Hand-over note after the customer visit

The customer packs construction kits for a large toy company that reopens the price every year. It needs a motorised race car that a child of eight builds from stud-and-pin bricks and drives from a wired hand control: forward, stop, back. No steering. Volume is 100,000 a year. Cost ex works is to be €6.50 at most without cells. Pieces that other kits can share help them in the next price round.

It must fit the bricks they sell: 8 mm pitch, bricks 9.6 mm and plates 3.2 mm high, pin holes 4.84 mm across and 5.8 mm above a brick's base, cross-shaped axles 4.7 mm across with 1.8 mm arms.

They ask for:
- At most 170 pieces to put together, by hand.
- Car within 300 x 170 x 100 mm, with any movable trim in any position. Hand control within 100 x 40 x 30 mm.
- Under 400 g in all, with cells.
- 3 V from two AA cells.
- 0.3 to 0.6 m/s on a level hard floor with fresh cells, and up a ramp of 1 in 10.
- The child meshes at least three pairs of gears and sees the works turn. A blue light shows that power is on, in both directions.
- The powered unit comes finished and also fits their other models.
- At least 0.5 m of lead, for a child on the floor beside the car.
- Children will push the car with the motor off, hold its wheels with the motor on, and lean on the cockpit sides with 15 N. It must survive all three.
- Indoor use, EN 71-1 and IEC 62115.

For quoting: we have our own toolroom, presses for moulding and stamping, turning, sheet-metal work and packing. Suppliers nearby do die casting, springs, plating, rubber, extrusion, wire harnesses, circuit boards, printing, motors and fasteners.

---

**What the car has to do**

On 52 mm wheels, 0.45 m/s is 165 rpm. At the 400 g limit the weight is 3.9 N. The ramp takes 0.39 N and I allow 5% of the weight, 0.20 N, for rolling, so the tyres must pull 0.59 N steadily. A held wheel and a leaning hand set the strength.

**1. Cells in the hand, motor in the car**

With the cells in the car, the lead would carry power out to the switch and back, over four cores. With cells and reversing switch in the hand box, two cores do. Two cells end to end measure 101 mm, over the 100 mm limit. Side by side they need 29 mm, and a box four studs wide has 29.4 mm inside.

**2. A motor box of seven by four studs**

A 130-size motor (3 V, 12,000 rpm) is cheap and small. Lengthwise in the car, its can and shaft take 25 + 7.5 = 32.5 mm, but four studs leave 28.8 mm inside. So it lies across, and a bevel pair turns the drive to the rear. Motor, terminals and gears take 51 mm. Six studs give 44.8 mm inside, so the box has seven. It has a stud socket below and studs on top, for use in other models. Shell and lid are clear polycarbonate, so the gears and the light show.

**3. Five equal stages**

12,000 / 165 asks for about 73:1. A worm would give most of that in one stage, but it locks, and a pushed car would then strain its teeth. Three spur stages would need wheels of about 50 teeth. At module 0.5 these have a radius of over 12 mm, and the output axis lies only 9 mm above the floor of the box. Five stages of 12 to 28 teeth give (28/12)^5 = 69:1, with a wheel radius of 7.35 mm. They share two steel pins 10 mm apart.

The last wheel carries most. On fresh cells a stalled motor gives 2.6 N mm, or 108 N mm at the output after five meshes at 90%. That is 15.4 N at the teeth. A width of 2.8 mm gives 15.4 / (2.8 x 0.5 x 0.3) = 37 MPa, against about 65 for acetal.

**4. A gear train that the child meshes**

The motor box over the rear axle would save shafts and losses, but leave the child little to mesh. I put it forward and carry the drive back through four open pairs: bevels of 12 and 20 teeth, three 24-tooth gears in line, then 20 to 12 teeth at the axle. The first and last pairs cancel, so 69:1 stands.

The grid sets the sizes. The 24-tooth gears at module 1 stand 24 mm apart, three holes. A brick and two plates raise the next row of holes by 9.6 + 6.4 = 16 mm, the distance of the 20/12 pair. A lever on the far wall stands 2.2 mm beside the 20-tooth gear and keeps it from wandering out of mesh.

**5. Pull and speed**

Nine meshes at 90% pass on 39%. At the 0.5 A that the fuse holds, the motor gives 0.63 N mm. The axle then has 0.63 x 69 x 0.39 = 17 N mm, or 0.65 N at the tyres, against 0.59 N needed. Unloaded, the car would do 0.47 m/s; at the fuse's limit it does 0.34 m/s.

**6. Frame from few, long pieces**

Each side starts as a 16-stud brick, pinned beside a 10-stud brick that runs on to the nose. The motor box presses down over their overlap and grips three of these four rails. All bricks are hollow, with walls of about 1.5 mm; solid but for its pin holes, the 16-stud brick alone would weigh about 8 g. The bent nose beams follow the 3-4-5 triangle, so both ends land on the grid.

**7. Axles and wheels**

Axles run dry in the brick holes with 0.14 mm of play. The rear wheels stand at 60 mm from the middle. A hand leaning with 15 N on the edge of the body above the rear axle puts 11.5 N on one wheel, 29 mm outside its bearing; the car's own weight adds at most 1 N. The axle sees 12.5 x 29 / 6.7 mm³ = 54 MPa. ABS yields at about 45 MPa, acetal at about 65. Steel would be stronger still, but a drawn cross profile doesn't suit €6.50. All axles are moulded acetal.

**8. Wing**

It tilts on two friction pins 74 mm above the floor. Its corners swing on a radius of 16.7 mm, so it never rises above 91 mm.

**9. Switch, lead and light**

A three-position slide switch reverses the two cores. Its centre position leaves the motor open, so a slowly pushed car turns a free rotor. A held wheel draws 1.4 A, and a resettable fuse that holds 0.5 A trips.

Mini-USB plugs and sockets are cheap, but invite a charging lead. I use contacts 4 and 5 only. A charging lead has no core on 4, so no current flows. A blue LED needs about as much voltage as the cells give, so a rectifier and a step-up driver feed it, either way round. A zener holds the rail under 6 V when a fast push turns the motor into a dynamo.

**Making**

- Bricks, plates, beams, blocks, bushes, rims, hand box and slider: ABS, injection moulded. Slides form the side holes.
- Pins, axles and gears: acetal, injection moulded, for low friction and lasting grip.
- Tyres: TPE, injection moulded and stripped off a core.
- Motor shell and lid: clear PC, injection moulded. Front coupling: clear ABS.
- Cell contacts: 0.3 mm steel strip, stamped and nickel plated. Springs: coiled wire.
- Boards: FR4, etched and soldered.
- Bought: motor, switch, sockets, lead, LED, the boards' other components, steel pins, screws, brass insert.

**Assembly**

At the factory:
1. Thread the greased gears on their pins, press the pinion on the motor, lay all in the shell, add the light board and screw the lid on.
2. Melt the insert into the hand tray. Fit contacts with springs, switch board and slider, then the switch cover.

By the child:
1. Join the nose blocks, bumper supports and rails. Thread in the axles, with the small gear on the rear one.
2. Stack the rear cross brick and lower plates.
3. Push the short axle and the bevel pinion into the motor box. Mesh the three shafts with it between the middle bricks, and press all on together.
4. Stack the upper walls, with the lever.
5. Add nose, wing, bushes, wheels and bumper.
6. Put in the cells and plug in the lead.

Cells are changed through one captive screw; four screws open the motor box.

**Check against the brief**

- Car size: met, 261 x 145 x 91 mm with the wing at its worst tilt, within 300 x 170 x 100.
- Hand control: met, 88 x 32 x 24 mm, and just over 99 mm long with the plug in; 100 x 40 x 30 is allowed.
- Mass: met by estimate, 310 g of 400.
- Pieces: met, 147 without the cells, at most 170.
- Brick system: met on paper. The stud and pin grips need moulds that hold 0.01 mm, closer than usual.
- Supply, 3 V from two AA cells: met.
- Speed: met by calculation, 0.34 to 0.47 m/s at 3 V. A fifth more on fresh cells makes 0.57, inside 0.3 to 0.6.
- Ramp: to be tested. The margin is 10% with all 400 g on the wheels; the hand control doesn't ride on them, but the lead drags.
- Gear pairs: met, four for three.
- Light in both directions: to be tested. The rectifier, driver and zener are specified but must still be drawn.
- Use in other models: met, by studs above and sockets below.
- Pieces to share: met, all 41 loose shapes follow the brick system.
- Lead: met in length, about 0.6 m for 0.5. As drawn, some 0.25 m of it runs through and under the car; if the customer wants 0.5 m free, it must be longer. A standing child must stoop.
- Pushing: to be tested. There is no slip clutch, and a fast push may load the last stage to an estimated 56 MPa. If teeth give, a clutch must go in.
- Held wheels: to be tested, for the fuse's tripping time. The fuse must still be drawn on the switch board.
- Leaning hand: to be tested. The axle holds by calculation; the pressure in the brick holes must still be worked out.
- EN 71-1 and IEC 62115: to be tested, including fingers in the open gears.
- Cost: not costed. Before release it must be worked out at 100,000 a year, moulds included, against €6.50. Moulded axles, bearings that are plain brick holes, a two-core lead and 41 shapes for 144 loose mouldings serve it.
- The wing sits 4 mm off centre, because beams with odd hole counts lie on brackets an odd number of pitches apart. Even counts would centre it; the customer has yet to say if it matters.

design.py (build123d, millimetres) builds the pieces and their assembly, and ends with product, the parts list, where each made piece names the folder of its shop programs. Its other words: bodies: what moves as one, the first standing still; joins: how the copies of a body hold; joints: a tree, each at 0 in the pose drawn; holds_by: the pair that keeps a setting, or hand, or load; stops: copies that meet at the end of a range; couples: gears, screws, belts and cables; rolls: how it runs on the floor; cables: drawn only; order: each copy with the way it comes from, and how far; show: about six seconds of the product at work; along: threaded on before the wire is fixed; yearly: how many are made in a year; spec: the ratings, loads, sizes and flows of such a product; drives: what moves each axis. Part 1 of 2:

FILE: design.py
"""Motorised race car of a stud-and-pin construction kit, with its wired hand box."""

from functools import cache
from math import acos, atan2, copysign, cos, degrees, hypot, pi, radians, sin, tan

from build123d import *


# The brick system: every stud, hole, pin and cross axle mates with that standard.
PITCH = 8
GAP = 0.2  # between neighbours
THICK = PITCH - GAP
BRICK, PLATE = 9.6, 3.2  # heights
HOLE = SOCKET = 4.84  # pin hole; the room for a stud between walls and pegs
GRIP, CLUTCH = 0.06, 0.02  # interference of pins and cross bores; of a stud, which goes on and off with about 5 N
STUD, PIN_D = SOCKET + CLUTCH, HOLE + GRIP  # these grips need brick moulds that hold 0.01, closer than usual moulding
STUD_H, STUD_BORE, STUD_LEAD = 1.8, 3.1, 0.15
PEG_BORE = 1.3  # the pegs under bricks and plates are cored, so that they give
HOLE_Z = 5.8  # above a brick's base
CBORE, CBORE_H, LEAD_IN = 6.2, 0.8, 0.2
WALL = (THICK - SOCKET) / 2
ROOF, RING = 1.2, 0.9  # a brick's top and the wall round a hole
SOCKET_H = PLATE - ROOF
BEAM_W, POCKET, POCKET_RING, POCKET_H = 7.4, (4.4, 5.3), 7.2, 2.4
AXLE, ARM = 4.7, 1.8
PIN_L, PIN_BORE, COLLAR = 7.85, 3.3, (6, 1.4)  # friction pin
PIN_LIP, PIN_LIP_W, PIN_SLOT, PIN_SLOT_L = 5.5, 2.6, 1.7, 6.1  # its lips and the slit between their arms
PIN_RIB, PIN_RIB_L = 0.1, 1.4  # a rib under each lip bends its arm so far in the hole; the arms are drawn unbent
BUSH_WAIST, BUSH_FLANGE = 6.55, 1.3
DRAFT, POCKET_DRAFT = 0.6, 1.5
BEND = degrees(atan2(4, 3))  # bent beams follow the 3-4-5 triangle

# Wheels
TYRE_R, TYRE_W, SHOULDER_R, TYRE_WALL = 26, 15, 23.5, 2.3
GROOVES, GROOVE_W, GROOVE_DEPTH, CROWN_RIB = 30, 2.7, 1.1, 2
RIM_R, RIM_WALL = 19.5, 1.3
RIM_BAND, BEAD_SQUEEZE = 0.8, 0.45  # the tyre's seat
SPOKE_W, WINDOW_R = 5.2, 9
RIM_STEP = (0.9, 5.8)  # the band inside the barrel, between the spokes: high, wide
WHEEL_ANGLE = 8

# Gears: 20 degree involute; the smaller of each pair is shifted out, the larger in.
PRESSURE, SHIFT, BACKLASH = radians(20), 0.3, 0.2  # shift and backlash in modules
MODULE, SMALL, LARGE, IDLER, IDLER_W = 1, 12, 20, 24, 6  # tooth counts
BEVEL_FACE, PINION_BACK, PINION_HUB = 3, 1.5, 4.4  # the hub reaches the coupling, which takes its thrust
FINE, PINION, WHEEL = 0.5, 12, 28  # the reducer's module and teeth
WHEEL_W, PINION_W, FINE_FACE, END_PLAY = 1.8, 2.9, 2, 0.1
THRUST_PLAY = 0.03  # behind the bevel pair, whose teeth always press it apart: the end play lies on its other side
OUTPUT_W = 2.8
SPINDLE, SPINDLE_L, SPINDLE_BORE, SPINDLE_GRIP, HUB = 2, 28, 2.06, 0.02, 4.2  # steel gear pins
JOURNAL, BEARING, FLANGE = 6.85, 7.05, 7.6
PIP_ROOM, THRUST_LAND = 0.6, 3.1  # a gate leaves a pip: the face that it passes steps back so far round a land, which takes the thrust
WEB_RECESS = 10.4  # as deep as that step, in a wheel that is gated on its web

# Motor box, about the middle of its base
BOX_STUDS, BOX_H, SEAM, LID_TOP, LID_STUD_BORE = (7, 4), 32, 22.4, 1.4, 2.8
BOX_X, BOX_Y = ((n * PITCH - GAP) / 2 for n in BOX_STUDS)
OUT_X, OUT_Z = -12, 12.2  # output axis
TONGUE_W, COUPLING_END = 8.8, 24

# Inside of the motor box: reducer, motor and board
LAY_WAY, LAY_DISTANCE = -35, FINE * (PINION + WHEEL) / 2  # the second gear pin from the output axis; degrees from upright
LAY_X, LAY_Z = OUT_X + LAY_DISTANCE * sin(radians(LAY_WAY)), OUT_Z + LAY_DISTANCE * cos(radians(LAY_WAY))
SEAT_Y, RIB = 12.2, 1.2
MOTOR_X, MOTOR_Y = -2, -0.6  # the middle of the can's front face
BEVEL_Y = MOTOR_Y - FINE * PINION / 2  # pitch plane of the reducer's bevel wheel
BEVEL_BACK, MOTOR_PINION_BACK = 1.7, 1.1
WHEEL_GAP = 0.6  # between two wheels that pass each other: more than both can float
GEAR_2_Y = BEVEL_Y - BEVEL_BACK - WHEEL_GAP - WHEEL_W
GEAR_3_Y = 3.6
GEAR_4_Y = GEAR_3_Y + WHEEL_W + WHEEL_GAP
GEAR_5_Y = GEAR_3_Y + WHEEL_W + PINION_W + END_PLAY
BOX_SCREWS = [(x * 3 * PITCH, y * 1.5 * PITCH) for x in (-1, 1) for y in (-1, 1)]
PILLARS = [(x + copysign(0.6, x), y + copysign(0.5, y)) for x, y in BOX_SCREWS]  # set out into the corners, clear of the gears
BOX_SCREW_SEAT = SEAM + 3
BOSS, PILOT, SCREW_HOLE, SCREW_HEAD = 4.6, 1.7, 2.4, 4.5  # for 2.2 mm tapping screws
CRADLE_BACK, MOTOR_GRIP = 0.25, 0.02  # the cradles stand so far off the can's ends; their crush ribs and seats grip it by so much
MOTOR_D, MOTOR_FLATS, MOTOR_L, MOTOR_CAP, MOTOR_TABS = 20.1, 15.1, 25, 5, 3  # 130 frame
MOTOR_CAP_D, MOTOR_CAP_ROOM = MOTOR_D - 1, 0.15  # its end cap; the room that the nearer screw pillar leaves it
MOTOR_SHAFT, MOTOR_SHAFT_L, MOTOR_BOSS, MOTOR_BOSS_H, MOTOR_TAB_Y = 2, 7.5, 6.1, 1.6, 6.6
BOARD_T, LIGHT_BOARD_Z = 1.2, 20.4
LIGHT_BOARD = [(4, -14), (20.5, -14), (20.5, -9.2), (26.2, -9.2), (26.2, 9.2), (20.5, 9.2), (20.5, 14), (4, 14)]
BOARD_CORNER = 0.8
PEG, PEGS = 1.6, [(12, -12), (12, 12)]
BOARD_RIB = 2  # the lid's ribs stand so far beside the pegs, clear of the board's parts
LED_AT, LED_PITCH, LED_STAND = (17.2, 8.3), 2.54, 2.2
MOTOR_PADS = [(24.2, -7.6), (24.2, 7.6)]
LEAD_HOLE, WIRE_HOLE = 0.9, 0.85

# Mini-USB B: plug shell and receptacle
USB_SHELL, USB_SHELL_L, USB_SOCKET, USB_SOCKET_L = (6.8, 3), 7, (7.7, 3.9), 9.2
USB_WINDOW, USB_PEGS_BACK, USB_PEGS = (7.6, 3.8), 5.9, (-2.2, 2.2)
PLUG_GRIP, PLUG_RELIEF, LEAD_D = (9.5, 6, 8), 3.5, 3

# Hand box, about the middle of its base, the lead at -y. It has the full stud pitch, so that two AA cells go in
HAND_STUDS, HAND_H, HAND_WALL, HAND_FLOOR, HAND_TOP = (4, 11), 22.4, 1.2, 1.4, 1.6
HAND_X, HAND_Y = ((n * PITCH - GAP) / 2 for n in HAND_STUDS)
CAP_H, LID_SEAM, LID_ROWS = 2 * PLATE, -20, 7
TRAY_H, HAND_CEILING = HAND_H - CAP_H, HAND_H - HAND_TOP
COVER_SCREWS, COVER_SCREW_SEAT = [(x, y) for x in (-11.8, 11.8) for y in (-40, -24)], TRAY_H + 1.3
LID_SCREW, LID_SCREW_SEAT = (0, 38), HAND_H - 1.9
SLIDER_Y, SLIDER_SLOT, SLIDER_PLATE = -32, (20, 7.4), (24.6, 9, 1.3)
KNOB_H, KNOB_BOSS = 1.8, (5.6, 1.4)  # the slider's knob over its plate; the two bosses that a thumb lies between

# The battery lid's captive screw (IEC 62115) and its brass insert
CAPTIVE_D, CAPTIVE_L, CAPTIVE_THREAD, CAPTIVE_NECK, CAPTIVE_HEAD = 2, 8, 3, 1.4, (3.5, 1.3)
LID_LIP, INSERT, INSERT_BOSS = (1.7, 1), (3, 4), 6  # the thread is driven once through the lid's lip, which then keeps it

# Inside of the hand box: cells, contacts and switch board
CELL_D, CELL_L, CELL_X, CELL_Z = 14.3, 50.3, 7.3, 9.6  # IEC LR6: 49.2 to 50.5 long
BAY, PARTITION = (-21, 35), 1.7
STRIP, CONTACT_W, CONTACT_UP, CONTACT_DOWN, CONTACT_CORNER = 0.3, 11, 6.2, 5.5, 0.8  # plates: width, and height from the cell's axis
BRIDGE_UP, CATCH, CATCH_X = 4.5, (2.4, 0.4), 5.2  # the bridge is lower, and snaps under two catches on the partition: wide, proud
DIMPLE, COLLAR_H = (2.6, 0.8), 0.7  # for the cell's plus pip; for the spring
TAG_HOLE, TAG_UP, WIRE_NOTCH = 1.5, 4.8, 3  # the die's pilot hole; the plus and the minus wire are soldered in theirs
SLOT_PLAY, LIP = 0.1, (1, 0.9)  # the lips of a plate's slot: over its edge, thick. A cell put in backward stops on them
SPRING_WIRE, SPRING_D, SPRING_COILS, SPRING_FREE = 0.5, 5, 4, 7.3  # 1.7 N/mm: 3.3 N on the shortest cell, 800 MPa when shut
SPRING_L = BAY[1] - BAY[0] - 2 * STRIP - DIMPLE[1] - CELL_L
SWITCH_BOARD_Z = 8.7
SWITCH_BOARD = [(-9, -42.4), (9, -42.4), (9, -37.2), (14, -37.2), (14, -27.6), (9, -27.6), (9, -24.6),
                (-9, -24.6), (-9, -27.6), (-14, -27.6), (-14, -37.2), (-9, -37.2)]
BOARD_SCREWS, CELL_PADS = [(-11, -34), (11, -34)], [(-7.5, -26.2), (7.5, -26.2)]
SWITCH_Y, SWITCH_BODY, SWITCH_LEVER, THROW = -29.2, (11.6, 5.6, 4.5), (2, 1.5, 4), 2
SLIDER_PLAY = 0.7  # under the cover: the heights of posts, board, switch and mouldings may add 0.6
OVERTRAVEL, LEVER_GRIP = 0.2, 0.03  # of the slider in its slot; of its fork on the lever
SWITCH_PINS = [(x, y) for y in (-1.25, 1.25) for x in (-3, -1, 1, 3)]

LOW = (Align.CENTER, Align.CENTER, Align.MIN)
HIGH = (Align.CENTER, Align.CENTER, Align.MAX)


# ---------------------------------------------------------------- shared outlines

def row(count):
    """Places on the pitch, about the middle."""
    return [(k - (count - 1) / 2) * PITCH for k in range(count)]


def cross(less=0.0):
    """Section of a cross axle; with less = GRIP, of the bore that grips it."""
    with BuildSketch() as section:
        Rectangle(PITCH, ARM - less)
        Rectangle(ARM - less, PITCH)
        Circle((AXLE - less) / 2, mode=Mode.INTERSECT)
    return section.sketch


def turned(points):
    """A solid of revolution about z from its (radius, z) corners."""
    with BuildPart() as solid:
        with BuildSketch(Plane.XZ):
            Polygon(*points, align=None)
        revolve(axis=Axis.Z)
    return solid.part


def both_ways(half):
    """A (radius, z) outline and its mirror image below z = 0."""
    return half + [(r, -z) for r, z in reversed(half) if z]


@cache
def pin_hole(thick=THICK):
    """The system's hole along z, counterbored at both ends."""
    step = thick / 2 - CBORE_H
    return turned(both_ways([(0, thick / 2), (CBORE / 2, thick / 2), (CBORE / 2 - 0.05, step), (HOLE / 2 + LEAD_IN, step), (HOLE / 2, step - LEAD_IN)]))


@cache
def cross_hole(thick=THICK):
    """A cross bore along z, drafted both ways from its middle."""
    with BuildPart() as bore:
        extrude(cross(GRIP - thick / 2 * tan(radians(DRAFT))).moved(Pos(0, 0, thick / 2)), thick / 2, dir=(0, 0, -1), taper=DRAFT)
        mirror(about=Plane.XY)
    return bore.part


@cache
def stud(bore=STUD_BORE):
    return turned([(bore / 2, 0), (STUD / 2, 0), (STUD / 2, STUD_H - STUD_LEAD), (STUD / 2 - STUD_LEAD, STUD_H), (bore / 2, STUD_H)])


def socket(length, width):
    """The hollow under a brick or plate, with a lead-in round its mouth."""
    with BuildPart() as hollow:
        with BuildSketch():
            Rectangle(length + 2 * STUD_LEAD, width + 2 * STUD_LEAD)
        extrude(amount=STUD_LEAD, taper=45)
        Box(length, width, SOCKET_H, align=LOW)
    return hollow.part


@cache
def peg(height):
    """It stands in a socket, between two studs."""
    r, bore = (PITCH - SOCKET) / 2, PEG_BORE / 2
    return turned([(bore, 0), (r - STUD_LEAD, 0), (r, STUD_LEAD), (r, height), (0, height), (0, SOCKET_H), (bore, SOCKET_H)])


def block(x, y, z, length, width, height, radius=0.0):
    """A drafted rib or pillar that narrows from z to z + height, up or down."""
    with BuildPart() as rib:
        for level, less in ((z, 0), (z + height, 2 * abs(height) * tan(radians(DRAFT)))):
            with BuildSketch(Plane((x, y, level))):
                RectangleRounded(length - less, width - less, radius - less / 2) if radius else Rectangle(length - less, width - less)
        loft(ruled=True)
    return rib.part


def post(x, y, z, d, height):
    """A drafted round boss or core hole that narrows from z to z + height."""
    return Pos(x, y, z) * turned([(0, 0), (d / 2, 0), (d / 2 - abs(height) * tan(radians(DRAFT)), height), (0, height)])


def cradle(d, depth):
    """A half-round seat, open upward with draft."""
    lean = depth * tan(radians(DRAFT))
    with BuildSketch() as seat:
        with BuildLine():
            ThreePointArc((-d / 2, 0), (0, -d / 2), (d / 2, 0))
            Polyline((d / 2, 0), (d / 2 + lean, depth), (-d / 2 - lean, depth), (-d / 2, 0))
        make_face()
    return seat.sketch


# ---------------------------------------------------------------- bricks and plates

def brick(studs):
    """A holed brick, one stud wide, along x; its holes run along y."""
    length, inside = studs * PITCH - GAP, studs * PITCH - GAP - 2 * WALL
    with BuildPart() as part:
        with BuildSketch(Plane.XZ):
            Trapezoid(length, BRICK, 90 - DRAFT, align=(Align.CENTER, Align.MIN))
        extrude(amount=THICK / 2, both=True)
        add(socket(inside, SOCKET), mode=Mode.SUBTRACT)
        add(block(0, 0, SOCKET_H, inside, SOCKET, BRICK - ROOF - SOCKET_H), mode=Mode.SUBTRACT)
        sleeve = Plane.XZ * cradle(HOLE + 2 * RING, BRICK - HOLE_Z - ROOF / 2)
        with Locations([(x, 0, HOLE_Z) for x in row(studs - 1)]):
            add(extrude(sleeve, SOCKET / 2 + 0.2, both=True, mode=Mode.PRIVATE))
        with Locations([(x, 0, 0) for x in row(studs - 1)]):
            add(peg(3))  # pegs that grip the studs below
        with Locations([Location((x, 0, HOLE_Z), (90, 0, 0)) for x in row(studs - 1)]):
            add(pin_hole(), mode=Mode.SUBTRACT)
        with Locations([(x, 0, BRICK) for x in row(studs)]):
            add(stud())
    return part.part


def plate(studs, wide=1):
    """A plate along x. One stud wide it has pegs below; two wide, tubes with a pin hole through each."""
    length, width = studs * PITCH - GAP, wide * PITCH - GAP
    with BuildPart() as part:
        add(block(0, 0, 0, length, width, PLATE))
        add(socket(length - 2 * WALL, width - 2 * WALL), mode=Mode.SUBTRACT)
        with Locations([(x, 0, 0) for x in row(studs - 1)]):
            if wide == 1:
                add(peg(PLATE))
            else:
                Cylinder(HOLE / 2 + 1, SOCKET_H, align=LOW)
                Cylinder(HOLE / 2, PLATE, align=LOW, mode=Mode.SUBTRACT)
        if wide > 1:
            with Locations([(x, y, 0) for x in row(studs) for y in row(wide)]):  # the studs' seats on the tubes
                Cylinder(SOCKET / 2, SOCKET_H, align=LOW, mode=Mode.SUBTRACT)
        with Locations([(x, y, PLATE) for x in row(studs) for y in row(wide)]):
            add(stud(0))
    return part.part


def make_brick_2():
    return brick(2)


def make_brick_4():
    return brick(4)


def make_brick_8():
    return brick(8)


def make_brick_10():
    return brick(10)


def make_brick_16():
    return brick(16)


def make_plate_2():
    return plate(2)


def make_plate_3():
    return plate(3)


def make_plate_4():
    return plate(4)


def make_plate_6():
    return plate(6)


def make_plate_8():
    return plate(8)


def make_holed_plate():
    return plate(8, wide=2)


# ---------------------------------------------------------------- beams

def stations(legs):
    """Hole places (x, y, heading) along a beam's legs, each (pitches, heading)."""
    places = [(0, 0, legs[0][1])]
    for count, heading in legs:
        for _ in range(count):
            x, y, _ = places[-1]
            places.append((x + PITCH * cos(radians(heading)), y + PITCH * sin(radians(heading)), heading))
    return places


def waist():
    """The hourglass pocket between two holes of a beam."""
    with BuildSketch() as pocket:
        Rectangle(POCKET[0], POCKET[1])
        with Locations((-PITCH / 2, 0), (PITCH / 2, 0)):
            Circle(POCKET_RING / 2, mode=Mode.SUBTRACT)
    return pocket.sketch


def sunk(outline, thick, depth):
    """A drafted pocket in each face of a piece that is thick along z."""
    with BuildPart() as pockets:
        extrude(Pos(0, 0, -thick / 2) * outline, depth, taper=POCKET_DRAFT)
        mirror(about=Plane.XY)
    return pockets.part


def long_hole():
    """Two pin holes run together along x."""
    with BuildPart() as hole:
        with Locations((-PITCH / 2, 0), (PITCH / 2, 0)):
            add(pin_hole())
        extrude(section(pin_hole(), Plane.YZ, mode=Mode.PRIVATE), PITCH / 2, both=True)
    return hole.part


def beam(legs, crosses=(), slot=None, thick=THICK):
    """A studless beam from the origin, holes along z. crosses: the stations with a cross bore; slot: a station joined to the next."""
    places = stations(legs)
    between = [Location(((a[0] + b[0]) / 2, (a[1] + b[1]) / 2, 0), b[2]) for a, b in zip(places, places[1:])]
    single = [k for k in range(len(places)) if slot is None or k - slot not in (0, 1)]
    counterbore = Circle(CBORE / 2)
    with BuildPart() as part:
        with BuildSketch():
            start = 0
            for count, heading in legs:
                a, b = places[start], places[start + count]
                with Locations(((a[0] + b[0]) / 2, (a[1] + b[1]) / 2)):
                    SlotCenterToCenter(count * PITCH, BEAM_W, rotation=heading)
                start += count
        extrude(amount=thick / 2, both=True, taper=DRAFT)
        with Locations([places[k][:2] for k in single if k not in crosses]):
            add(pin_hole(thick), mode=Mode.SUBTRACT)
        if crosses:
            with Locations([Location((*places[k][:2], 0), places[k][2]) for k in crosses]):
                add(cross_hole(thick), mode=Mode.SUBTRACT)
        with Locations([place for k, place in enumerate(between) if k != slot]):
            add(sunk(waist(), thick, POCKET_H * thick / THICK), mode=Mode.SUBTRACT)
        for k in crosses[1:-1]:  # between the ends a cross bore is counterbored like its neighbours
            add(Pos(*places[k][:2]) * sunk(counterbore, thick, CBORE_H), mode=Mode.SUBTRACT)
        if slot is not None:
            with Locations(between[slot]):
                add(long_hole(), mode=Mode.SUBTRACT)
    return part.part


NOSE_LEGS = [(3, 180), (5, 180 + BEND)]
STRUT_LEGS = [(3, 0), (5, BEND), (1, 0)]
BUMPER_LEGS = [(6, 0), (3, 45), (2, 90)]
STEM_HOLES = 7


def make_beam_3():
    return beam([(2, 0)])


def make_beam_5():
    return beam([(4, 0)])


def make_beam_10():
    return beam([(9, 0)])


def make_beam_13():
    return beam([(12, 0)])


def make_beam_15():
    return beam([(14, 0)])


def make_beam_17():
    return beam([(16, 0)])


def make_nose_beam():
    return beam(NOSE_LEGS, crosses=(0, 5, 8))  # the middle cross bore keys the lower nose axle


def make_wing_strut():
    return beam(STRUT_LEGS, crosses=(0, 9))


def make_bumper_beam():
    return beam(BUMPER_LEGS, crosses=(0, 11), slot=7)


def make_keeper_lever():
    return beam([(3, 0)], crosses=(0, 3), thick=PITCH / 2 - GAP)


def make_cross_block():
    """Two cross bores along z, and between them a pin hole along y."""
    with BuildPart() as part:
        with BuildSketch():
            SlotCenterToCenter(2 * PITCH, THICK)
        extrude(amount=THICK / 2, both=True, taper=DRAFT)
        with Locations((-PITCH, 0), (PITCH, 0)):
            add(cross_hole(), mode=Mode.SUBTRACT)
        add(Rot(90, 0, 0) * pin_hole(), mode=Mode.SUBTRACT)
    return part.part


def make_bumper_support():
    """A bar of four holes, upright and level in turn, on a stem that runs back along y beside the inner rail."""
    half = THICK / 2
    with BuildPart() as part:
        with BuildSketch():
            with Locations((PITCH, 0)):
                SlotCenterToCenter(4 * PITCH, THICK)
        extrude(amount=half, both=True, taper=DRAFT)
        with BuildSketch(Plane.XZ):  # the outer end is round about its hole
            with Locations((2 * PITCH, 0)):
                Rectangle(2 * PITCH, PITCH, align=(Align.MIN, Align.CENTER))
                Circle(half, mode=Mode.SUBTRACT)
        extrude(amount=PITCH, both=True, mode=Mode.SUBTRACT)
        with BuildSketch(Plane.YZ):
            Rectangle(STEM_HOLES * PITCH, BEAM_W, align=(Align.MIN, Align.CENTER))
            with Locations((STEM_HOLES * PITCH, 0)):
                Circle(BEAM_W / 2)
        extrude(amount=half, both=True)
        with Locations((-PITCH, 0, 0), (PITCH, 0, 0)):
            add(pin_hole(), mode=Mode.SUBTRACT)
        with Locations([Location((0, k * PITCH, 0), (0, 90, 0)) for k in range(1, STEM_HOLES + 1)]):
            add(pin_hole(), mode=Mode.SUBTRACT)
        with Locations(Plane.XZ.offset(half)):
            with Locations((0, 0), (2 * PITCH, 0)):
                CounterBoreHole(HOLE / 2, CBORE / 2, CBORE_H, THICK)
    return part.part


# ---------------------------------------------------------------- pins, axles and bushes

def pin_end():
    """From the collar's middle up: a hollow friction shank, slit so that its two lips spring into the far counterbore.
    The lips are ramped both ways: a hand pushes the pin in and pulls it out."""
    root, r = PITCH - GAP / 2 - CBORE_H - 0.1, PIN_D / 2
    ramp, rib, quarter = PIN_LIP / 2 - r, HOLE / 2 + PIN_RIB, Rot(0, 0, 90)
    with BuildPart() as part:
        add(quarter * turned([(r - 0.2, root - PIN_RIB_L - 0.5), (rib, root - PIN_RIB_L), (rib, root + rib - r), (r + ramp, root + ramp),
                              (r + ramp, root + ramp + 0.05), (r - 0.2, PIN_L)]))
        Box(PITCH, PIN_LIP_W, 2 * PITCH, mode=Mode.INTERSECT)
        add(quarter * turned([(PIN_BORE / 2, 0), (COLLAR[0] / 2, 0), (COLLAR[0] / 2, COLLAR[1] / 2), (r, COLLAR[1] / 2), (r, PIN_L - 0.3), (r - 0.15, PIN_L), (PIN_BORE / 2, PIN_L)]))
        with BuildSketch(Plane.XZ):
            with Locations((0, PIN_L)):
                SlotOverall(2 * PIN_SLOT_L, PIN_SLOT, rotation=90)
        extrude(amount=PITCH / 2, both=True, mode=Mode.SUBTRACT)
    return part.part


def make_pin():
    with BuildPart() as part:
        add(pin_end())
        mirror(about=Plane.XY)
    return part.part


def axle(studs):
    half = (studs * PITCH - GAP) / 2
    with BuildPart() as part:
        extrude(cross(), half, both=True)
        add(turned(both_ways([(0, half), (AXLE / 2 - 0.5, half), (AXLE / 2 + 0.5, half - 1)])), mode=Mode.INTERSECT)
    return part.part


def make_axle_pin():
    """A pin toward +z and a cross axle toward -z."""
    with BuildPart() as part:
        add(axle(2))
        split(bisect_by=Plane.XY, keep=Keep.BOTTOM)
        add(pin_end())
        Cylinder(COLLAR[0] / 2, COLLAR[1] / 2, align=LOW)
    return part.part


def make_axle_2():
    return axle(2)


def make_axle_4():
    return axle(4)


def make_axle_6():
    return axle(6)


def make_axle_8():
    return axle(8)


def make_axle_9():
    return axle(9)


def make_axle_12():
    return axle(12)


def make_axle_16():
    return axle(16)


def make_bush():
    end, neck = THICK / 2, THICK / 2 - BUSH_FLANGE
    with BuildPart() as part:
        add(turned(both_ways([(0, end), (BEAM_W / 2 - 0.2, end), (BEAM_W / 2, end - 0.2), (BEAM_W / 2, neck), (BUSH_WAIST / 2, neck - 0.3)])))
        extrude(cross(GRIP), end, both=True, mode=Mode.SUBTRACT)
        Box(1, PITCH, 2 * neck - 1.2, mode=Mode.SUBTRACT)  # slits let the waist spring
    return part.part


def make_half_bush():
    end = (PITCH / 2 - GAP) / 2
    with BuildPart() as part:
        add(turned(both_ways([(0, end), (BEAM_W / 2, end), (BEAM_W / 2, end - 0.9), (BUSH_WAIST / 2, 0.4)])))
        extrude(cross(GRIP), end, both=True, mode=Mode.SUBTRACT)
    return part.part


# ---------------------------------------------------------------- wheels

def spokes(inset, reach):
    """Four spokes that run into each other in arcs."""
    side = SPOKE_W / 2 - inset
    with BuildSketch() as web:
        Circle(reach)
        with PolarLocations(0, 4):
            with Locations((side + TYRE_R, side + TYRE_R)):
                RectangleRounded(2 * TYRE_R, 2 * TYRE_R, WINDOW_R + inset, mode=Mode.SUBTRACT)
    return web.sketch


def make_rim():
    edge, band, inside = TYRE_W / 2, TYRE_W / 2 - TYRE_WALL - 0.1, RIM_R - RIM_WALL
    with BuildPart() as part:
        add(turned([(inside - 0.5, 0), (inside, edge), (RIM_R - 0.06, edge), (RIM_R, band), (RIM_R + RIM_BAND - 0.1, band - 0.3), (RIM_R + RIM_BAND, 0),
                    (RIM_R + RIM_BAND - 0.1, 0.3 - band), (RIM_R, -band), (RIM_R - 0.06, -edge), (inside, -edge)]))
        step_r, step_z = inside - 0.3 - RIM_STEP[0], RIM_STEP[1] / 2
        add(turned([(step_r - 0.1, 0), (step_r, step_z), (inside, step_z), (inside, -step_z), (step_r, -step_z)]))
        extrude(spokes(0, inside + 0.5), THICK / 2, both=True, taper=DRAFT)
        with BuildSketch(mode=Mode.PRIVATE) as pockets:
            add(spokes(RING, step_r - 0.2))
            Circle(HOLE / 2 + RING, mode=Mode.SUBTRACT)
            with PolarLocations(PITCH, 4):
                Circle(HOLE / 2 + RING, mode=Mode.SUBTRACT)
        for side in (-1, 1):
            extrude(Pos(0, 0, side * THICK / 2) * pockets.sketch, -side * POCKET_H, mode=Mode.SUBTRACT)
        add(cross_hole(), mode=Mode.SUBTRACT)
        with PolarLocations(PITCH, 4):
            add(turned(both_ways([(0, THICK / 2), (HOLE / 2 + 0.08, THICK / 2), (HOLE / 2 - 0.02, 0)])), mode=Mode.SUBTRACT)
    return part.part


def make_tyre():
    edge, bead, bore = TYRE_W / 2, TYRE_W / 2 - TYRE_WALL, RIM_R - BEAD_SQUEEZE
    slope = degrees(atan2(TYRE_R - SHOULDER_R, edge - CROWN_RIB / 2))
    with BuildPart() as part:
        with BuildSketch(Plane.XZ):
            with BuildLine():
                ThreePointArc((SHOULDER_R, edge - 0.3), (TYRE_R, 0), (SHOULDER_R, 0.3 - edge))
                Polyline((SHOULDER_R, 0.3 - edge), (SHOULDER_R - 1, -edge), (bore, 0.2 - edge), (bore, -bead), (SHOULDER_R - 2, -bead))
                ThreePointArc((SHOULDER_R - 2, -bead), (TYRE_R - 2.8, 0), (SHOULDER_R - 2, bead))
                Polyline((SHOULDER_R - 2, bead), (bore, bead), (bore, edge - 0.2), (SHOULDER_R - 1, edge), (SHOULDER_R, edge - 0.3))
            make_face()
        revolve(axis=Axis.Z)
        floor = Plane((TYRE_R - GROOVE_DEPTH, 0, CROWN_RIB / 2), x_dir=(-sin(radians(slope)), 0, cos(radians(slope))), z_dir=(cos(radians(slope)), 0, sin(radians(slope))))
        with BuildSketch(floor, mode=Mode.PRIVATE) as outline:
            RectangleRounded(edge + 3, GROOVE_W, 1, align=(Align.MIN, Align.CENTER))
        groove = extrude(outline.sketch, 3, mode=Mode.PRIVATE)
        with PolarLocations(0, GROOVES):
            add(groove, mode=Mode.SUBTRACT)
        with PolarLocations(0, GROOVES, start_angle=180 / GROOVES):  # the two rows are staggered
            add(Rot(180, 0, 0) * groove, mode=Mode.SUBTRACT)
    return part.part


# ---------------------------------------------------------------- gears

def polar(r, angle):
    return (r * cos(angle), r * sin(angle))


def flank(module, teeth, shift):
    """(radius, half the tooth's angle) at the root, at the involute's start and middle, and at the tip."""
    pitch_r = module * teeth / 2
    base, root, tip = pitch_r * cos(PRESSURE), pitch_r - module * (1.25 - shift), pitch_r + module * (1 + shift)
    half = (pi / 2 + 2 * shift * tan(PRESSURE) - BACKLASH / 2) / teeth + tan(PRESSURE) - PRESSURE
    start = max(base, root + 0.2 * module)
    lean = [acos(base / r) for r in (start, (start + tip) / 2, tip)]
    curve = [(base / cos(a), half - tan(a) + a) for a in lean]
    return [(root, curve[0][1] + 0.05 * module / root)] + curve


def spur(module, teeth, shift):
    """A spur gear's outline, with a tooth on +x."""
    side, step = flank(module, teeth, shift), 2 * pi / teeth
    with BuildSketch() as outline:
        with BuildLine():
            for k in range(teeth):
                rise = [polar(r, k * step - a) for r, a in side]
                fall = [polar(r, k * step + a) for r, a in side]
                ThreePointArc(*rise[1:])
                Line(rise[3], fall[3])
                ThreePointArc(*fall[:0:-1])
                Polyline(fall[1], fall[0], *[polar(r, (k + 1) * step - a) for r, a in side[:2]])
        make_face()
    return outline.sketch


def bevel(module, teeth, mate, face, back):
    """A straight bevel gear for shafts at 90 degrees: pitch circle on z = 0, apex on +z, a tooth on +x, its back at z = -back."""
    shift = SHIFT if teeth < mate else -SHIFT
    pitch_r, apex, cone = module * teeth / 2, module * mate / 2, atan2(teeth, mate)
    virtual = teeth / cos(cone)  # the spur gear that the back cone unrolls to
    side, toe = flank(module, virtual, shift), 1 - face / hypot(pitch_r, apex)
    heel = Plane((0, 0, -pitch_r * tan(cone)), x_dir=(cos(cone), 0, sin(cone)), z_dir=(-sin(cone), 0, cos(cone)))
    root, tip = (heel.from_local_coords((side[k][0], 0)) for k in (0, 3))
    with BuildSketch(heel) as space:
        with BuildLine():
            upper = [polar(r, pi / virtual - a) for r, a in side]
            lower = [(u, -v) for u, v in upper]
            beyond = upper[3][0] + module
            Polyline(lower[1], lower[0], upper[0], upper[1])
            ThreePointArc(*upper[1:])
            Polyline(upper[3], (beyond, upper[3][1]), (beyond, lower[3][1]), lower[3])
            ThreePointArc(*lower[:0:-1])
        make_face()
    gap = space.sketch.face()
    with BuildPart() as cutter:
        loft([gap, scale(gap, toe - 0.1, about=(0, 0, apex), mode=Mode.PRIVATE).face()], ruled=True)
        extrude(gap, back + 3 * module, dir=(0, 0, -1))
    with BuildPart() as part:
        inner = [(p.X * toe, apex + (p.Z - apex) * toe) for p in (tip, root)]
        rim = tip.X - 0.1 * module
        add(turned([(0, -back), (rim, -back), (rim, apex + (tip.Z - apex) * rim / tip.X), *inner, (0, inner[1][1])]))
        with PolarLocations(0, teeth, start_angle=180 / teeth):
            add(cutter.part, mode=Mode.SUBTRACT)
    return part.part


def make_spur_gear():
    with BuildPart() as part:
        extrude(spur(MODULE, IDLER, 0), IDLER_W / 2, both=True)
        for side in (-1, 1):
            with BuildSketch(Plane.XY.offset(side * IDLER_W / 2)):
                Circle(MODULE * IDLER / 2 - 2.8)
            extrude(amount=-side * 2, mode=Mode.SUBTRACT)
        Cylinder(BEAM_W / 2, THICK)
        extrude(cross(GRIP), THICK / 2, both=True, mode=Mode.SUBTRACT)
    return part.part


def crowned_gear(teeth, shift):
    """A full-width spur gear whose teeth are bevelled off on both sides."""
    root, tip = (flank(MODULE, teeth, shift)[k][0] for k in (0, 3))
    with BuildPart() as part:
        extrude(spur(MODULE, teeth, shift), THICK / 2, both=True)
        add(turned(both_ways([(0, THICK / 2), (root - 0.3, THICK / 2), (tip + 0.2, 2)])), mode=Mode.INTERSECT)
        if root > BEAM_W:
            for side in (-1, 1):
                with BuildSketch(Plane.XY.offset(side * THICK / 2)):
                    Circle(root - 1.7)
                    Circle(BEAM_W / 2, mode=Mode.SUBTRACT)
                extrude(amount=-side * POCKET_H, mode=Mode.SUBTRACT)
        extrude(cross(GRIP), THICK / 2, both=True, mode=Mode.SUBTRACT)
    return part.part


def make_large_gear():
    return crowned_gear(LARGE, -SHIFT)


def make_small_gear():
    return crowned_gear(SMALL, SHIFT)


def make_bevel_wheel():
    back = PITCH - GAP / 2 - MODULE * SMALL / 2
    with BuildPart() as part:
        add(bevel(MODULE, LARGE, SMALL, BEVEL_FACE, back))
        Cylinder(BEAM_W / 2, 2.5, align=LOW)
        extrude(cross(GRIP), PITCH, both=True, mode=Mode.SUBTRACT)
    return part.part


def make_bevel_pinion():
    with BuildPart() as part:
        add(bevel(MODULE, SMALL, LARGE, BEVEL_FACE, PINION_BACK))
        with Locations((0, 0, -PINION_BACK)):
            Cylinder(BEAM_W / 2, PINION_HUB, align=HIGH)
        extrude(cross(GRIP), PITCH, both=True, mode=Mode.SUBTRACT)
    return part.part


MOTOR_PINION_OUT = MOTOR_X - OUT_X - FINE * WHEEL / 2  # its pitch plane, from the can's face


def make_motor_pinion():
    """It is pressed on until its hub all but touches the motor's bearing, which takes up the rotor's end play."""
    with BuildPart() as part:
        add(bevel(FINE, PINION, WHEEL, FINE_FACE, MOTOR_PINION_BACK))
        with Locations((0, 0, -MOTOR_PINION_BACK)):
            Cylinder(HUB / 2 + 0.2, MOTOR_PINION_OUT - MOTOR_PINION_BACK - MOTOR_BOSS_H - THRUST_PLAY, align=HIGH)
        Cylinder((MOTOR_SHAFT - 0.04) / 2, PITCH, mode=Mode.SUBTRACT)
    return part.part


def make_first_gear():
    """The bevel wheel with its pinion behind; its hub reaches across to the third gear."""
    with BuildPart() as part:
        add(bevel(FINE, WHEEL, PINION, FINE_FACE, BEVEL_BACK))
        extrude(Plane.XY.offset(-BEVEL_BACK) * spur(FINE, PINION, SHIFT), -PINION_W)
        add(post(0, 0, -0.5, HUB, GEAR_3_Y - END_PLAY - BEVEL_Y + 0.5))
        Cylinder(SPINDLE_BORE / 2, 3 * PITCH, mode=Mode.SUBTRACT)
    return part.part


NECK_TOP = GEAR_4_Y - END_PLAY - PINION_W - GEAR_2_Y


def make_second_gear():
    """Wheel and pinion on a neck that passes over the bevel pair."""
    with BuildPart() as part:
        extrude(spur(FINE, WHEEL, -SHIFT), WHEEL_W)
        add(post(0, 0, 0, HUB, -(SEAT_Y - RIB / 2 - END_PLAY + GEAR_2_Y)))
        Cylinder(HUB / 2, NECK_TOP, align=LOW)
        extrude(Plane.XY.offset(NECK_TOP) * spur(FINE, PINION, SHIFT), PINION_W)
        Cylinder(SPINDLE_BORE / 2, 4 * PITCH, mode=Mode.SUBTRACT)
    return part.part


def web_recess(land):
    """A ring sunk into a wheel's back, z = 0, between its thrust land and its rim."""
    lean = PIP_ROOM * tan(radians(POCKET_DRAFT))
    return turned([(land / 2, 0), (WEB_RECESS / 2, 0), (WEB_RECESS / 2 - lean, PIP_ROOM), (land / 2 + lean, PIP_ROOM)])


def compound_gear(pinion_w):
    with BuildPart() as part:
        extrude(spur(FINE, WHEEL, -SHIFT), WHEEL_W)
        extrude(spur(FINE, PINION, SHIFT), WHEEL_W + pinion_w)
        Cylinder(SPINDLE_BORE / 2, 2 * PITCH, mode=Mode.SUBTRACT)
    return part.part


def make_third_gear():
    return compound_gear(PINION_W)


def make_fourth_gear():
    with BuildPart() as part:
        add(compound_gear(SEAT_Y - RIB / 2 - END_PLAY - GEAR_4_Y - WHEEL_W))
        add(web_recess(THRUST_LAND), mode=Mode.SUBTRACT)
    return part.part


# Where the couplings' shoulders end, inside the drafted walls. Both bevel pairs thrust forward, so the play lies at the rear.
THRUST_WALL = BOX_Y - WALL - (SEAM - OUT_Z + FLANGE / 2) * tan(radians(DRAFT))
FRONT_THRUST, REAR_THRUST = THRUST_WALL - THRUST_PLAY, THRUST_WALL - 1.5 * END_PLAY


def coupling(start, thrust):
    """A cross socket whose outside runs in the box's wall; z = 0 lies at start from the box's middle."""
    shoulder, end = thrust - start, COUPLING_END - start
    with BuildPart() as part:
        add(post(0, 0, shoulder, JOURNAL, end - shoulder))
        extrude(Plane.XY.offset(end) * cross(-0.07), PITCH, dir=(0, 0, -1), taper=DRAFT, mode=Mode.SUBTRACT)
    return part.part


def spindle_seat(start):
    """The blind hole that is pressed on the spindle's end, with a lead-in."""
    r, depth = (SPINDLE - SPINDLE_GRIP) / 2, SPINDLE_L / 2 + 0.1 - start
    return turned([(0, 0), (r + LEAD_IN, 0), (r, LEAD_IN), (r, depth), (0, depth)])


def make_output_gear():
    with BuildPart() as part:
        extrude(spur(FINE, WHEEL, -SHIFT), OUTPUT_W)
        add(post(0, 0, OUTPUT_W, FLANGE, REAR_THRUST - GEAR_5_Y - OUTPUT_W))
        add(coupling(GEAR_5_Y, REAR_THRUST))
        add(spindle_seat(GEAR_5_Y), mode=Mode.SUBTRACT)
        add(web_recess(JOURNAL), mode=Mode.SUBTRACT)
    return part.part


COUPLING_Y = -BEVEL_Y + BEVEL_BACK + PINION_W + THRUST_PLAY
COUPLING_FLANGE = FRONT_THRUST - COUPLING_Y - RIB


def make_front_coupling():
    with BuildPart() as part:
        add(post(0, 0, COUPLING_FLANGE, HUB + 0.2, PIP_ROOM - COUPLING_FLANGE))
        add(post(0, 0, PIP_ROOM, THRUST_LAND, -PIP_ROOM))
        add(post(0, 0, COUPLING_FLANGE, FLANGE, RIB))
        add(coupling(COUPLING_Y, FRONT_THRUST))
        add(spindle_seat(COUPLING_Y), mode=Mode.SUBTRACT)
    return part.part


# ---------------------------------------------------------------- motor box

LIGHT_SOCKET_Z = LIGHT_BOARD_Z + BOARD_T + USB_SOCKET[1] / 2
LIGHT_SOCKET_X = BOX_X - WALL - 0.1
FRONT_STUDS, FRONT_Z = [(x, -BOX_Y) for x in (4, 12, 20)], SEAM + HOLE_Z
FRONT_HOLE_Z, FRONT_CBORE_H = BOX_H - LID_TOP - HOLE / 2 - 0.3, 0.5


def notch(side):
    """The part of a long wall, over the output, that is left to the lid."""
    return block(OUT_X, side * BOX_Y, SEAM, TONGUE_W + GAP, 2 * WALL + 1, OUT_Z - SEAM)


def cap_relief():
    """A flat on the screw pillar beside the motor's end cap, square to the line from the cap's rim to the screw."""
    rim = Vector(MOTOR_X + MOTOR_L, MOTOR_Y - MOTOR_CAP_D / 2)
    to_screw = min((Vector(at) - rim for at in BOX_SCREWS), key=lambda way: way.length)
    flat = MOTOR_CAP_ROOM + (SEAM - OUT_Z) * tan(radians(DRAFT))
    return Plane(rim, x_dir=to_screw, z_dir=(0, 0, 1)) * block(flat - RIB / 2, 0, SEAM, RIB, BOSS, PLATE - SEAM)


def make_motor_shell():
    inside_x, inside_y, room = BOX_X - WALL, BOX_Y - WALL, SEAM - PLATE
    can_foot = OUT_Z - MOTOR_FLATS / 2
    with BuildPart() as part:
        add(block(0, 0, SEAM, 2 * BOX_X, 2 * BOX_Y, -SEAM, 0.6))
        add(block(0, 0, SEAM, 2 * inside_x, 2 * inside_y, -room), mode=Mode.SUBTRACT)
        for x, y in PILLARS:
            add(block(x, y, PLATE, BOSS + 1.2, BOSS + 1.2, room, 2))
        add(cap_relief(), mode=Mode.SUBTRACT)
        for side in (-1, 1):
            add(block(LAY_X - 1.6, side * SEAT_Y, PLATE, 6.8, RIB + 0.3, LAY_Z + 0.3 - PLATE))  # seats of the gear pin
        for x, y in PEGS:  # pillars under the board
            add(block(x, y + copysign(0.9, y), PLATE, 2.8, 4, LIGHT_BOARD_Z - PLATE))
            with Locations((x, y, LIGHT_BOARD_Z)):
                Cylinder((PEG + GRIP) / 2, BOARD_T + 0.6, align=LOW)
        add(block(inside_x - 0.3, 0, PLATE, 2, RIB + 0.4, LIGHT_BOARD_Z - PLATE))  # under the socket
        for face, out in ((MOTOR_X, -1), (MOTOR_X + MOTOR_L, 1)):  # cradles: they grip the motor's bosses, and its ends between crush ribs
            x = face + out * (CRADLE_BACK + (RIB + 0.1) / 2)
            add(block(x, MOTOR_Y, PLATE, RIB + 0.1, 10, OUT_Z + 1 - PLATE))
            extrude(Plane.YZ.offset(x) * Pos(MOTOR_Y, OUT_Z) * cradle(MOTOR_BOSS - MOTOR_GRIP, room), 1, both=True, mode=Mode.SUBTRACT)
            crush = [(face + out * along, z) for along, z in ((0.6, PLATE), (-MOTOR_GRIP, PLATE), (-MOTOR_GRIP, OUT_Z), (0.6, OUT_Z + 0.9))]
            for side in (-1, 1):
                with BuildSketch(Plane.XZ.offset(side * 4 - MOTOR_Y)):
                    Polygon(*crush[::-out], align=None)
                extrude(amount=0.5, both=True)
        with Locations((MOTOR_X + 3, MOTOR_Y, PLATE), (MOTOR_X + 17, MOTOR_Y, PLATE)):  # its lower flat lies on these
            Box(RIB, 13, can_foot - PLATE, align=LOW)
        extrude(Plane.XZ * Pos(LAY_X, LAY_Z) * cradle(SPINDLE + GRIP, 2), SEAT_Y + RIB, both=True, mode=Mode.SUBTRACT)
        for side in (-1, 1):  # bearings of the output, open upward
            add(notch(side), mode=Mode.SUBTRACT)
            with Locations(Location((OUT_X, side * BOX_Y, OUT_Z), (90, 0, 0))):
                Cylinder(BEARING / 2, 2 * WALL + 1, mode=Mode.SUBTRACT)
        with Locations((BOX_X, 0, LIGHT_SOCKET_Z)):
            Box(2 * WALL + 1, *USB_WINDOW, mode=Mode.SUBTRACT)
        # Underside: a stud socket of the brick system with its tubes
        add(socket(2 * inside_x, 2 * inside_y), mode=Mode.SUBTRACT)
        with Locations([(x, y, 0) for x in row(BOX_STUDS[0] - 1) for y in row(BOX_STUDS[1] - 1)]):
            Cylinder((hypot(PITCH, PITCH) - SOCKET) / 2, SOCKET_H, align=LOW)
            Cylinder(HOLE / 2 - 0.3, SOCKET_H, align=LOW, mode=Mode.SUBTRACT)
        for screw_at, pillar_at in zip(BOX_SCREWS, PILLARS):
            add(post(*pillar_at, SOCKET_H, 3, 11.5), mode=Mode.SUBTRACT)
            add(post(*screw_at, SEAM, PILOT + 0.1, -7.5), mode=Mode.SUBTRACT)
    return part.part


def make_motor_lid():
    ceiling, step = BOX_H - LID_TOP, BOX_SCREW_SEAT - 1.1
    with BuildPart() as part:
        add(block(0, 0, SEAM, 2 * BOX_X, 2 * BOX_Y, BOX_H - SEAM, 0.6))
        add(block(0, 0, SEAM, 2 * (BOX_X - WALL), 2 * (BOX_Y - WALL), ceiling - SEAM), mode=Mode.SUBTRACT)
        for screw_at, pillar_at in zip(BOX_SCREWS, PILLARS):  # wide round the screw's head; below it they step back over the gears
            add(block(*screw_at, ceiling, 6.8, 6.8, step - ceiling, 2.6))
            add(block(*pillar_at, step, BOSS + 0.8, BOSS + 0.8, SEAM - step, 1.8))
        for side in (-1, 1):
            add(block(OUT_X, side * (BOX_Y - WALL / 2), SEAM, TONGUE_W, WALL, OUT_Z + GRIP - SEAM))  # upper halves of the output's bearings
            add(block(LAY_X - 1.5, side * SEAT_Y, ceiling, 5.2, RIB + 0.2, LAY_Z + SPINDLE / 2 + GRIP - ceiling))  # keeps the gear pin down
            add(block(PILLARS[0][0] + BOSS / 2, side * SEAT_Y, ceiling, 2 * RIB, RIB + 0.2, SEAM - ceiling))  # joins that rib to the screw pillar
        with Locations(Location((OUT_X, 0, OUT_Z), (90, 0, 0))):
            Cylinder(BEARING / 2, 2 * BOX_Y, mode=Mode.SUBTRACT)
        add(block(MOTOR_X + 5, MOTOR_Y, ceiling, RIB + 0.2, 12, OUT_Z + MOTOR_FLATS / 2 - ceiling))  # keeps the motor down by its upper flat
        for x, y in PEGS:  # keep the board down
            add(block(x - BOARD_RIB, y + copysign(1.2, y), ceiling, RIB + 0.2, 3.4, SEAM - ceiling))
            add(block(x - BOARD_RIB, y + copysign(0.75, y), SEAM, RIB, 2.2, LIGHT_BOARD_Z + BOARD_T + GAP - SEAM))
        with Locations((OUT_X, 2, ceiling)):
            Box(RIB, 2 * BOX_Y - 6, 2, align=HIGH)  # stiffener over the gears
        with Locations((BOX_X, 0, LIGHT_SOCKET_Z)):
            Box(2 * WALL + 1, *USB_WINDOW, mode=Mode.SUBTRACT)
        with Locations([(x, y, BOX_H) for x in row(BOX_STUDS[0]) for y in row(BOX_STUDS[1]) if (x, y) not in BOX_SCREWS]):
            add(stud(LID_STUD_BORE))
        with Locations([Location((x, y + 0.1, FRONT_Z), (90, 0, 0)) for x, y in FRONT_STUDS]):
            add(stud(LID_STUD_BORE))
        with Locations(Location((OUT_X, -BOX_Y, FRONT_HOLE_Z), (90, 0, 0))):
            Cylinder(HOLE / 2, 2 * WALL + 1, mode=Mode.SUBTRACT)
            Cylinder(CBORE / 2, 2 * FRONT_CBORE_H, mode=Mode.SUBTRACT)
        for x, y in BOX_SCREWS:
            add(post(x, y, BOX_H, SCREW_HEAD + 0.1, BOX_SCREW_SEAT - BOX_H), mode=Mode.SUBTRACT)
            with Locations((x, y, SEAM)):
                Cylinder(SCREW_HOLE / 2, BOX_H - SEAM, align=LOW, mode=Mode.SUBTRACT)
    return part.part


def board(outline, holes):
    """A bare circuit board; holes: (diameter, places)."""
    with BuildPart() as part:
        with BuildSketch() as laminate:
            Polygon(*outline, align=None)
            fillet(laminate.vertices(), BOARD_CORNER)
            for d, places in holes:
                with Locations(places):
                    Circle(d / 2, mode=Mode.SUBTRACT)
        extrude(amount=BOARD_T)
    return part.part


def make_light_board():
    leads = [(LED_AT[0] + side * LED_PITCH / 2, LED_AT[1]) for side in (-1, 1)]
    locating = [(LIGHT_SOCKET_X - USB_PEGS_BACK, y) for y in USB_PEGS]
    return board(LIGHT_BOARD, [(PEG, PEGS), (LEAD_HOLE, leads + locating), (WIRE_HOLE, MOTOR_PADS)])


# ---------------------------------------------------------------- hand box

SWITCH_TOP = SWITCH_BOARD_Z + BOARD_T
HAND_SOCKET_Z = SWITCH_TOP + USB_SOCKET[1] / 2
HAND_SOCKET_Y = HAND_WALL + 0.2 - HAND_Y
PARTITIONS = (BAY[0] - PARTITION / 2, BAY[1] + PARTITION / 2)
CELL_Y = (BAY[0] + BAY[1]) / 2
SLIDER_Z = HAND_CEILING - SLIDER_PLAY - SLIDER_PLATE[2]
BRIDGE_W = 2 * CELL_X + CONTACT_W
SLOT_FLOOR, CATCH_Z = CELL_Z - CONTACT_DOWN, CELL_Z + BRIDGE_UP + SLOT_PLAY
TRAY_CORES = [(*at, 2.6, TRAY_H - 7.9) for at in [*COVER_SCREWS, LID_SCREW]]  # the pillars are cored from below: x, y, across, deep


def catch_window(x):
    """The way of the steel that forms a catch's underside, up through the floor; it also vents the cells."""
    return block(x, BAY[1] - 0.3, 0, CATCH[0] + 0.6, 1.9, CATCH_Z)

def make_hand_tray():
    inside_x, inside_y, room = HAND_X - HAND_WALL, HAND_Y - HAND_WALL, TRAY_H - HAND_FLOOR
    slot, lean, slot_lean = STRIP + SLOT_PLAY, room * tan(radians(DRAFT)), (TRAY_H - SLOT_FLOOR) * tan(radians(DRAFT))
    guide, lip_x = slot + LIP[1] + PARTITION / 2 + lean + slot_lean, BRIDGE_W / 2 - LIP[0]
    with BuildPart() as part:
        add(block(0, 0, TRAY_H, 2 * HAND_X, 2 * HAND_Y, -TRAY_H, 0.8))
        add(block(0, 0, TRAY_H, 2 * inside_x, 2 * inside_y, -room), mode=Mode.SUBTRACT)
        for y, inward in zip(PARTITIONS, (1, -1)):  # the contacts' backs lie on the partitions, their edges in the guides
            add(block(0, y, HAND_FLOOR, 2 * inside_x + 0.6, PARTITION + 2 * (lean - slot_lean), room))
            for side in (-1, 1):
                add(block(side * (lip_x + inside_x + 0.3 - lean) / 2, y + inward * guide / 2, HAND_FLOOR, inside_x + 0.3 + lean - lip_x, guide, room))
        add(block(0, PARTITIONS[0] + guide / 2, HAND_FLOOR, 2 * (CELL_X - CONTACT_W / 2 + LIP[0] + lean), guide, room))  # parts plus from minus
        for x, y in COVER_SCREWS:
            add(block(x * 1.05, y - 0.4, HAND_FLOOR, BOSS + 1.4, BOSS + 1.2, room, 1.8))
        add(post(*LID_SCREW, HAND_FLOOR, INSERT_BOSS + 0.2, room))
        for x, y, width in ((-CELL_X, BAY[0] + slot / 2, CONTACT_W), (CELL_X, BAY[0] + slot / 2, CONTACT_W), (0, BAY[1] - slot / 2, BRIDGE_W)):
            add(block(x, y, TRAY_H, width + 2 * (SLOT_PLAY + slot_lean), slot + 2 * slot_lean, SLOT_FLOOR - TRAY_H), mode=Mode.SUBTRACT)
        for x in (-CATCH_X, CATCH_X):  # the bridge bows over these ramps and springs back under them
            with BuildSketch(Plane.YZ.offset(x)):
                back, nose = BAY[1] + 0.5, BAY[1] - CATCH[1]
                Polygon((back, CATCH_Z), (back, TRAY_H), (BAY[1] + slot_lean, TRAY_H), (nose, CATCH_Z + 0.5), (nose, CATCH_Z), align=None)
            extrude(amount=CATCH[0] / 2, both=True)
            add(catch_window(x), mode=Mode.SUBTRACT)
        for x in (-CELL_X, CELL_X):  # ways of the two wires
            add(block(x, PARTITIONS[0], TRAY_H, WIRE_NOTCH, PARTITION + 0.6, CELL_Z + TAG_UP - WIRE_NOTCH / 2 - TRAY_H), mode=Mode.SUBTRACT)
        for x, y in BOARD_SCREWS:
            add(post(x, y, HAND_FLOOR, BOSS + 0.1, SWITCH_BOARD_Z - HAND_FLOOR))
            add(post(x, y, SWITCH_BOARD_Z, PILOT + 0.1, -6.5), mode=Mode.SUBTRACT)
        add(block(0, -39, HAND_FLOOR, RIB + 0.1, 7.8, SWITCH_BOARD_Z - HAND_FLOOR))  # under the socket
        for y in (CELL_Y - 15, CELL_Y + 15):  # saddles of the cells
            with BuildSketch(Plane.XZ.offset(-y)):
                with Locations((0, HAND_FLOOR)):
                    Rectangle(2 * inside_x + 0.6, 3, align=(Align.CENTER, Align.MIN))
                with Locations((-CELL_X, CELL_Z + 0.1), (CELL_X, CELL_Z + 0.1)):
                    Circle(CELL_D / 2 + 0.1, mode=Mode.SUBTRACT)
            extrude(amount=RIB / 2, both=True)
        with Locations((0, -HAND_Y, HAND_SOCKET_Z)):
            Box(USB_WINDOW[0], 2 * HAND_WALL + 1, USB_WINDOW[1], mode=Mode.SUBTRACT)
        for x, y in COVER_SCREWS:
            add(post(x, y, TRAY_H, PILOT + 0.1, -6.5), mode=Mode.SUBTRACT)
        with Locations((*LID_SCREW, TRAY_H)):  # the insert's seat, drawn as it is once the knurl has melted in
            Cylinder(INSERT[0] / 2, INSERT[1], align=HIGH, mode=Mode.SUBTRACT)
        add(post(*LID_SCREW, TRAY_H - INSERT[1], SCREW_HOLE, -2.5), mode=Mode.SUBTRACT)
        for x, y, d, depth in TRAY_CORES:
            add(post(x, y, 0, d, depth), mode=Mode.SUBTRACT)
    return part.part


def cap(front, rear, screws, seat, head):
    """A top of the hand box between two places along y, with a boss and a sunk seat for each screw's head."""
    middle, length = (front + rear) / 2, rear - front
    with BuildPart() as part:
        add(block(0, middle, TRAY_H, 2 * HAND_X, length, CAP_H, 0.8))
        add(block(0, middle, TRAY_H, 2 * (HAND_X - HAND_WALL), length - 2 * HAND_WALL, HAND_CEILING - TRAY_H), mode=Mode.SUBTRACT)
        for x, y in screws:
            add(post(x, y, HAND_CEILING, head + 2, TRAY_H - HAND_CEILING))
            add(post(x, y, HAND_H, head, seat - HAND_H), mode=Mode.SUBTRACT)
    return part.part


LID_TAB, LID_TAB_Z = (6, 2.4, 1.5), TRAY_H + PLATE


def make_switch_cover():
    """Its rear wall stands over the plus and the minus contact and shuts them in their slots."""
    with BuildPart() as part:
        add(cap(-HAND_Y, LID_SEAM - GAP / 2, COVER_SCREWS, COVER_SCREW_SEAT, SCREW_HEAD + 0.1))
        with Locations([(x, y, TRAY_H) for x, y in COVER_SCREWS]):
            Cylinder(SCREW_HOLE / 2, CAP_H, align=LOW, mode=Mode.SUBTRACT)
        with BuildSketch(Plane.XY.offset(HAND_CEILING)):
            with Locations((0, SLIDER_Y)):
                SlotOverall(*SLIDER_SLOT)
        extrude(amount=HAND_TOP, mode=Mode.SUBTRACT)
        add(block(0, LID_SEAM, TRAY_H, LID_TAB[0] + 0.5, 2 * LID_TAB[1], HAND_CEILING - TRAY_H), mode=Mode.SUBTRACT)  # takes the battery lid's tab
    return part.part


def make_battery_lid():
    with BuildPart() as part:
        add(cap(LID_SEAM + GAP / 2, HAND_Y, [LID_SCREW], LID_SCREW_SEAT, CAPTIVE_HEAD[0] + 0.4))
        # Under the lip is room for the screw's whole thread, so that the lid slides off with its screw in it.
        add(post(*LID_SCREW, TRAY_H, SCREW_HOLE + 0.1, LID_SCREW_SEAT - LID_LIP[1] - TRAY_H), mode=Mode.SUBTRACT)
        with Locations((*LID_SCREW, TRAY_H)):
            Cylinder(LID_LIP[0] / 2, CAP_H, align=LOW, mode=Mode.SUBTRACT)
        add(block(0, LID_SEAM, TRAY_H, 2 * (HAND_X - HAND_WALL), 4 * HAND_WALL, LID_TAB_Z - TRAY_H), mode=Mode.SUBTRACT)  # the front wall passes over the cells
        with Locations((0, LID_SEAM + 0.3 - LID_TAB[1] / 2, LID_TAB_Z)):
            Box(*LID_TAB, align=LOW)
        for x in (-CELL_X, CELL_X):  # keep the cells in their saddles
            add(block(x, CELL_Y, HAND_CEILING, RIB, 36, CELL_Z + CELL_D / 2 + 0.25 - HAND_CEILING))
        with Locations([(x, y, HAND_H) for x in row(HAND_STUDS[0]) for y in row(HAND_STUDS[1])[-LID_ROWS:]]):
            add(stud(LID_STUD_BORE))
    return part.part


def make_slider():
    """z = 0 is the underside of its plate. Its fork is pressed on the switch's lever, which carries it clear of the cover."""
    fork_y, top = SWITCH_Y - SLIDER_Y, SLIDER_PLATE[2]
    lever_tip = SWITCH_TOP + SWITCH_BODY[2] + SWITCH_LEVER[2] - SLIDER_Z
    with BuildPart() as part:
        with BuildSketch():
            RectangleRounded(*SLIDER_PLATE[:2], 1.5)
        extrude(amount=top)
        with BuildSketch(Plane.XY.offset(top)):
            SlotOverall(SLIDER_SLOT[0] - 2 * (THROW + OVERTRAVEL), SLIDER_SLOT[1] - 0.4)
        extrude(amount=KNOB_H)
        with Locations([(x, 0, top + KNOB_H) for x in row(2)]):
            Cylinder(KNOB_BOSS[0] / 2, KNOB_BOSS[1], align=LOW)
        fillet(part.edges().group_by(Axis.Z)[-1], 1)
        for x in row(2):  # cored from below
            add(post(x, 0, 0, 3.2, top + KNOB_H), mode=Mode.SUBTRACT)
        add(block(0, fork_y, 0, SWITCH_LEVER[0] + 2.2, SWITCH_LEVER[1] + 1.9, lever_tip - 3))
        with Locations((0, fork_y, lever_tip)):
            Box(SWITCH_LEVER[0] - LEVER_GRIP, SWITCH_LEVER[1] - LEVER_GRIP, 3, align=HIGH, mode=Mode.SUBTRACT)
        drop = SLIDER_Z - SWITCH_TOP - USB_SOCKET[1] - GAP
        add(block(0, -fork_y, 0, USB_SOCKET[0] - 2 * THROW, RIB, -drop))  # a skid over the socket shares the thumb's weight with the lever
    return part.part


def make_switch_board():
    pins = [(x, y + SWITCH_Y) for x, y in SWITCH_PINS]
    locating = [(x, HAND_SOCKET_Y + USB_PEGS_BACK) for x in USB_PEGS]
    return board(SWITCH_BOARD, [(SCREW_HOLE, BOARD_SCREWS), (LEAD_HOLE, pins + locating), (WIRE_HOLE, CELL_PADS)])


COLLAR_BORE = SPRING_D - 2 * SPRING_WIRE + 0.05 - STRIP
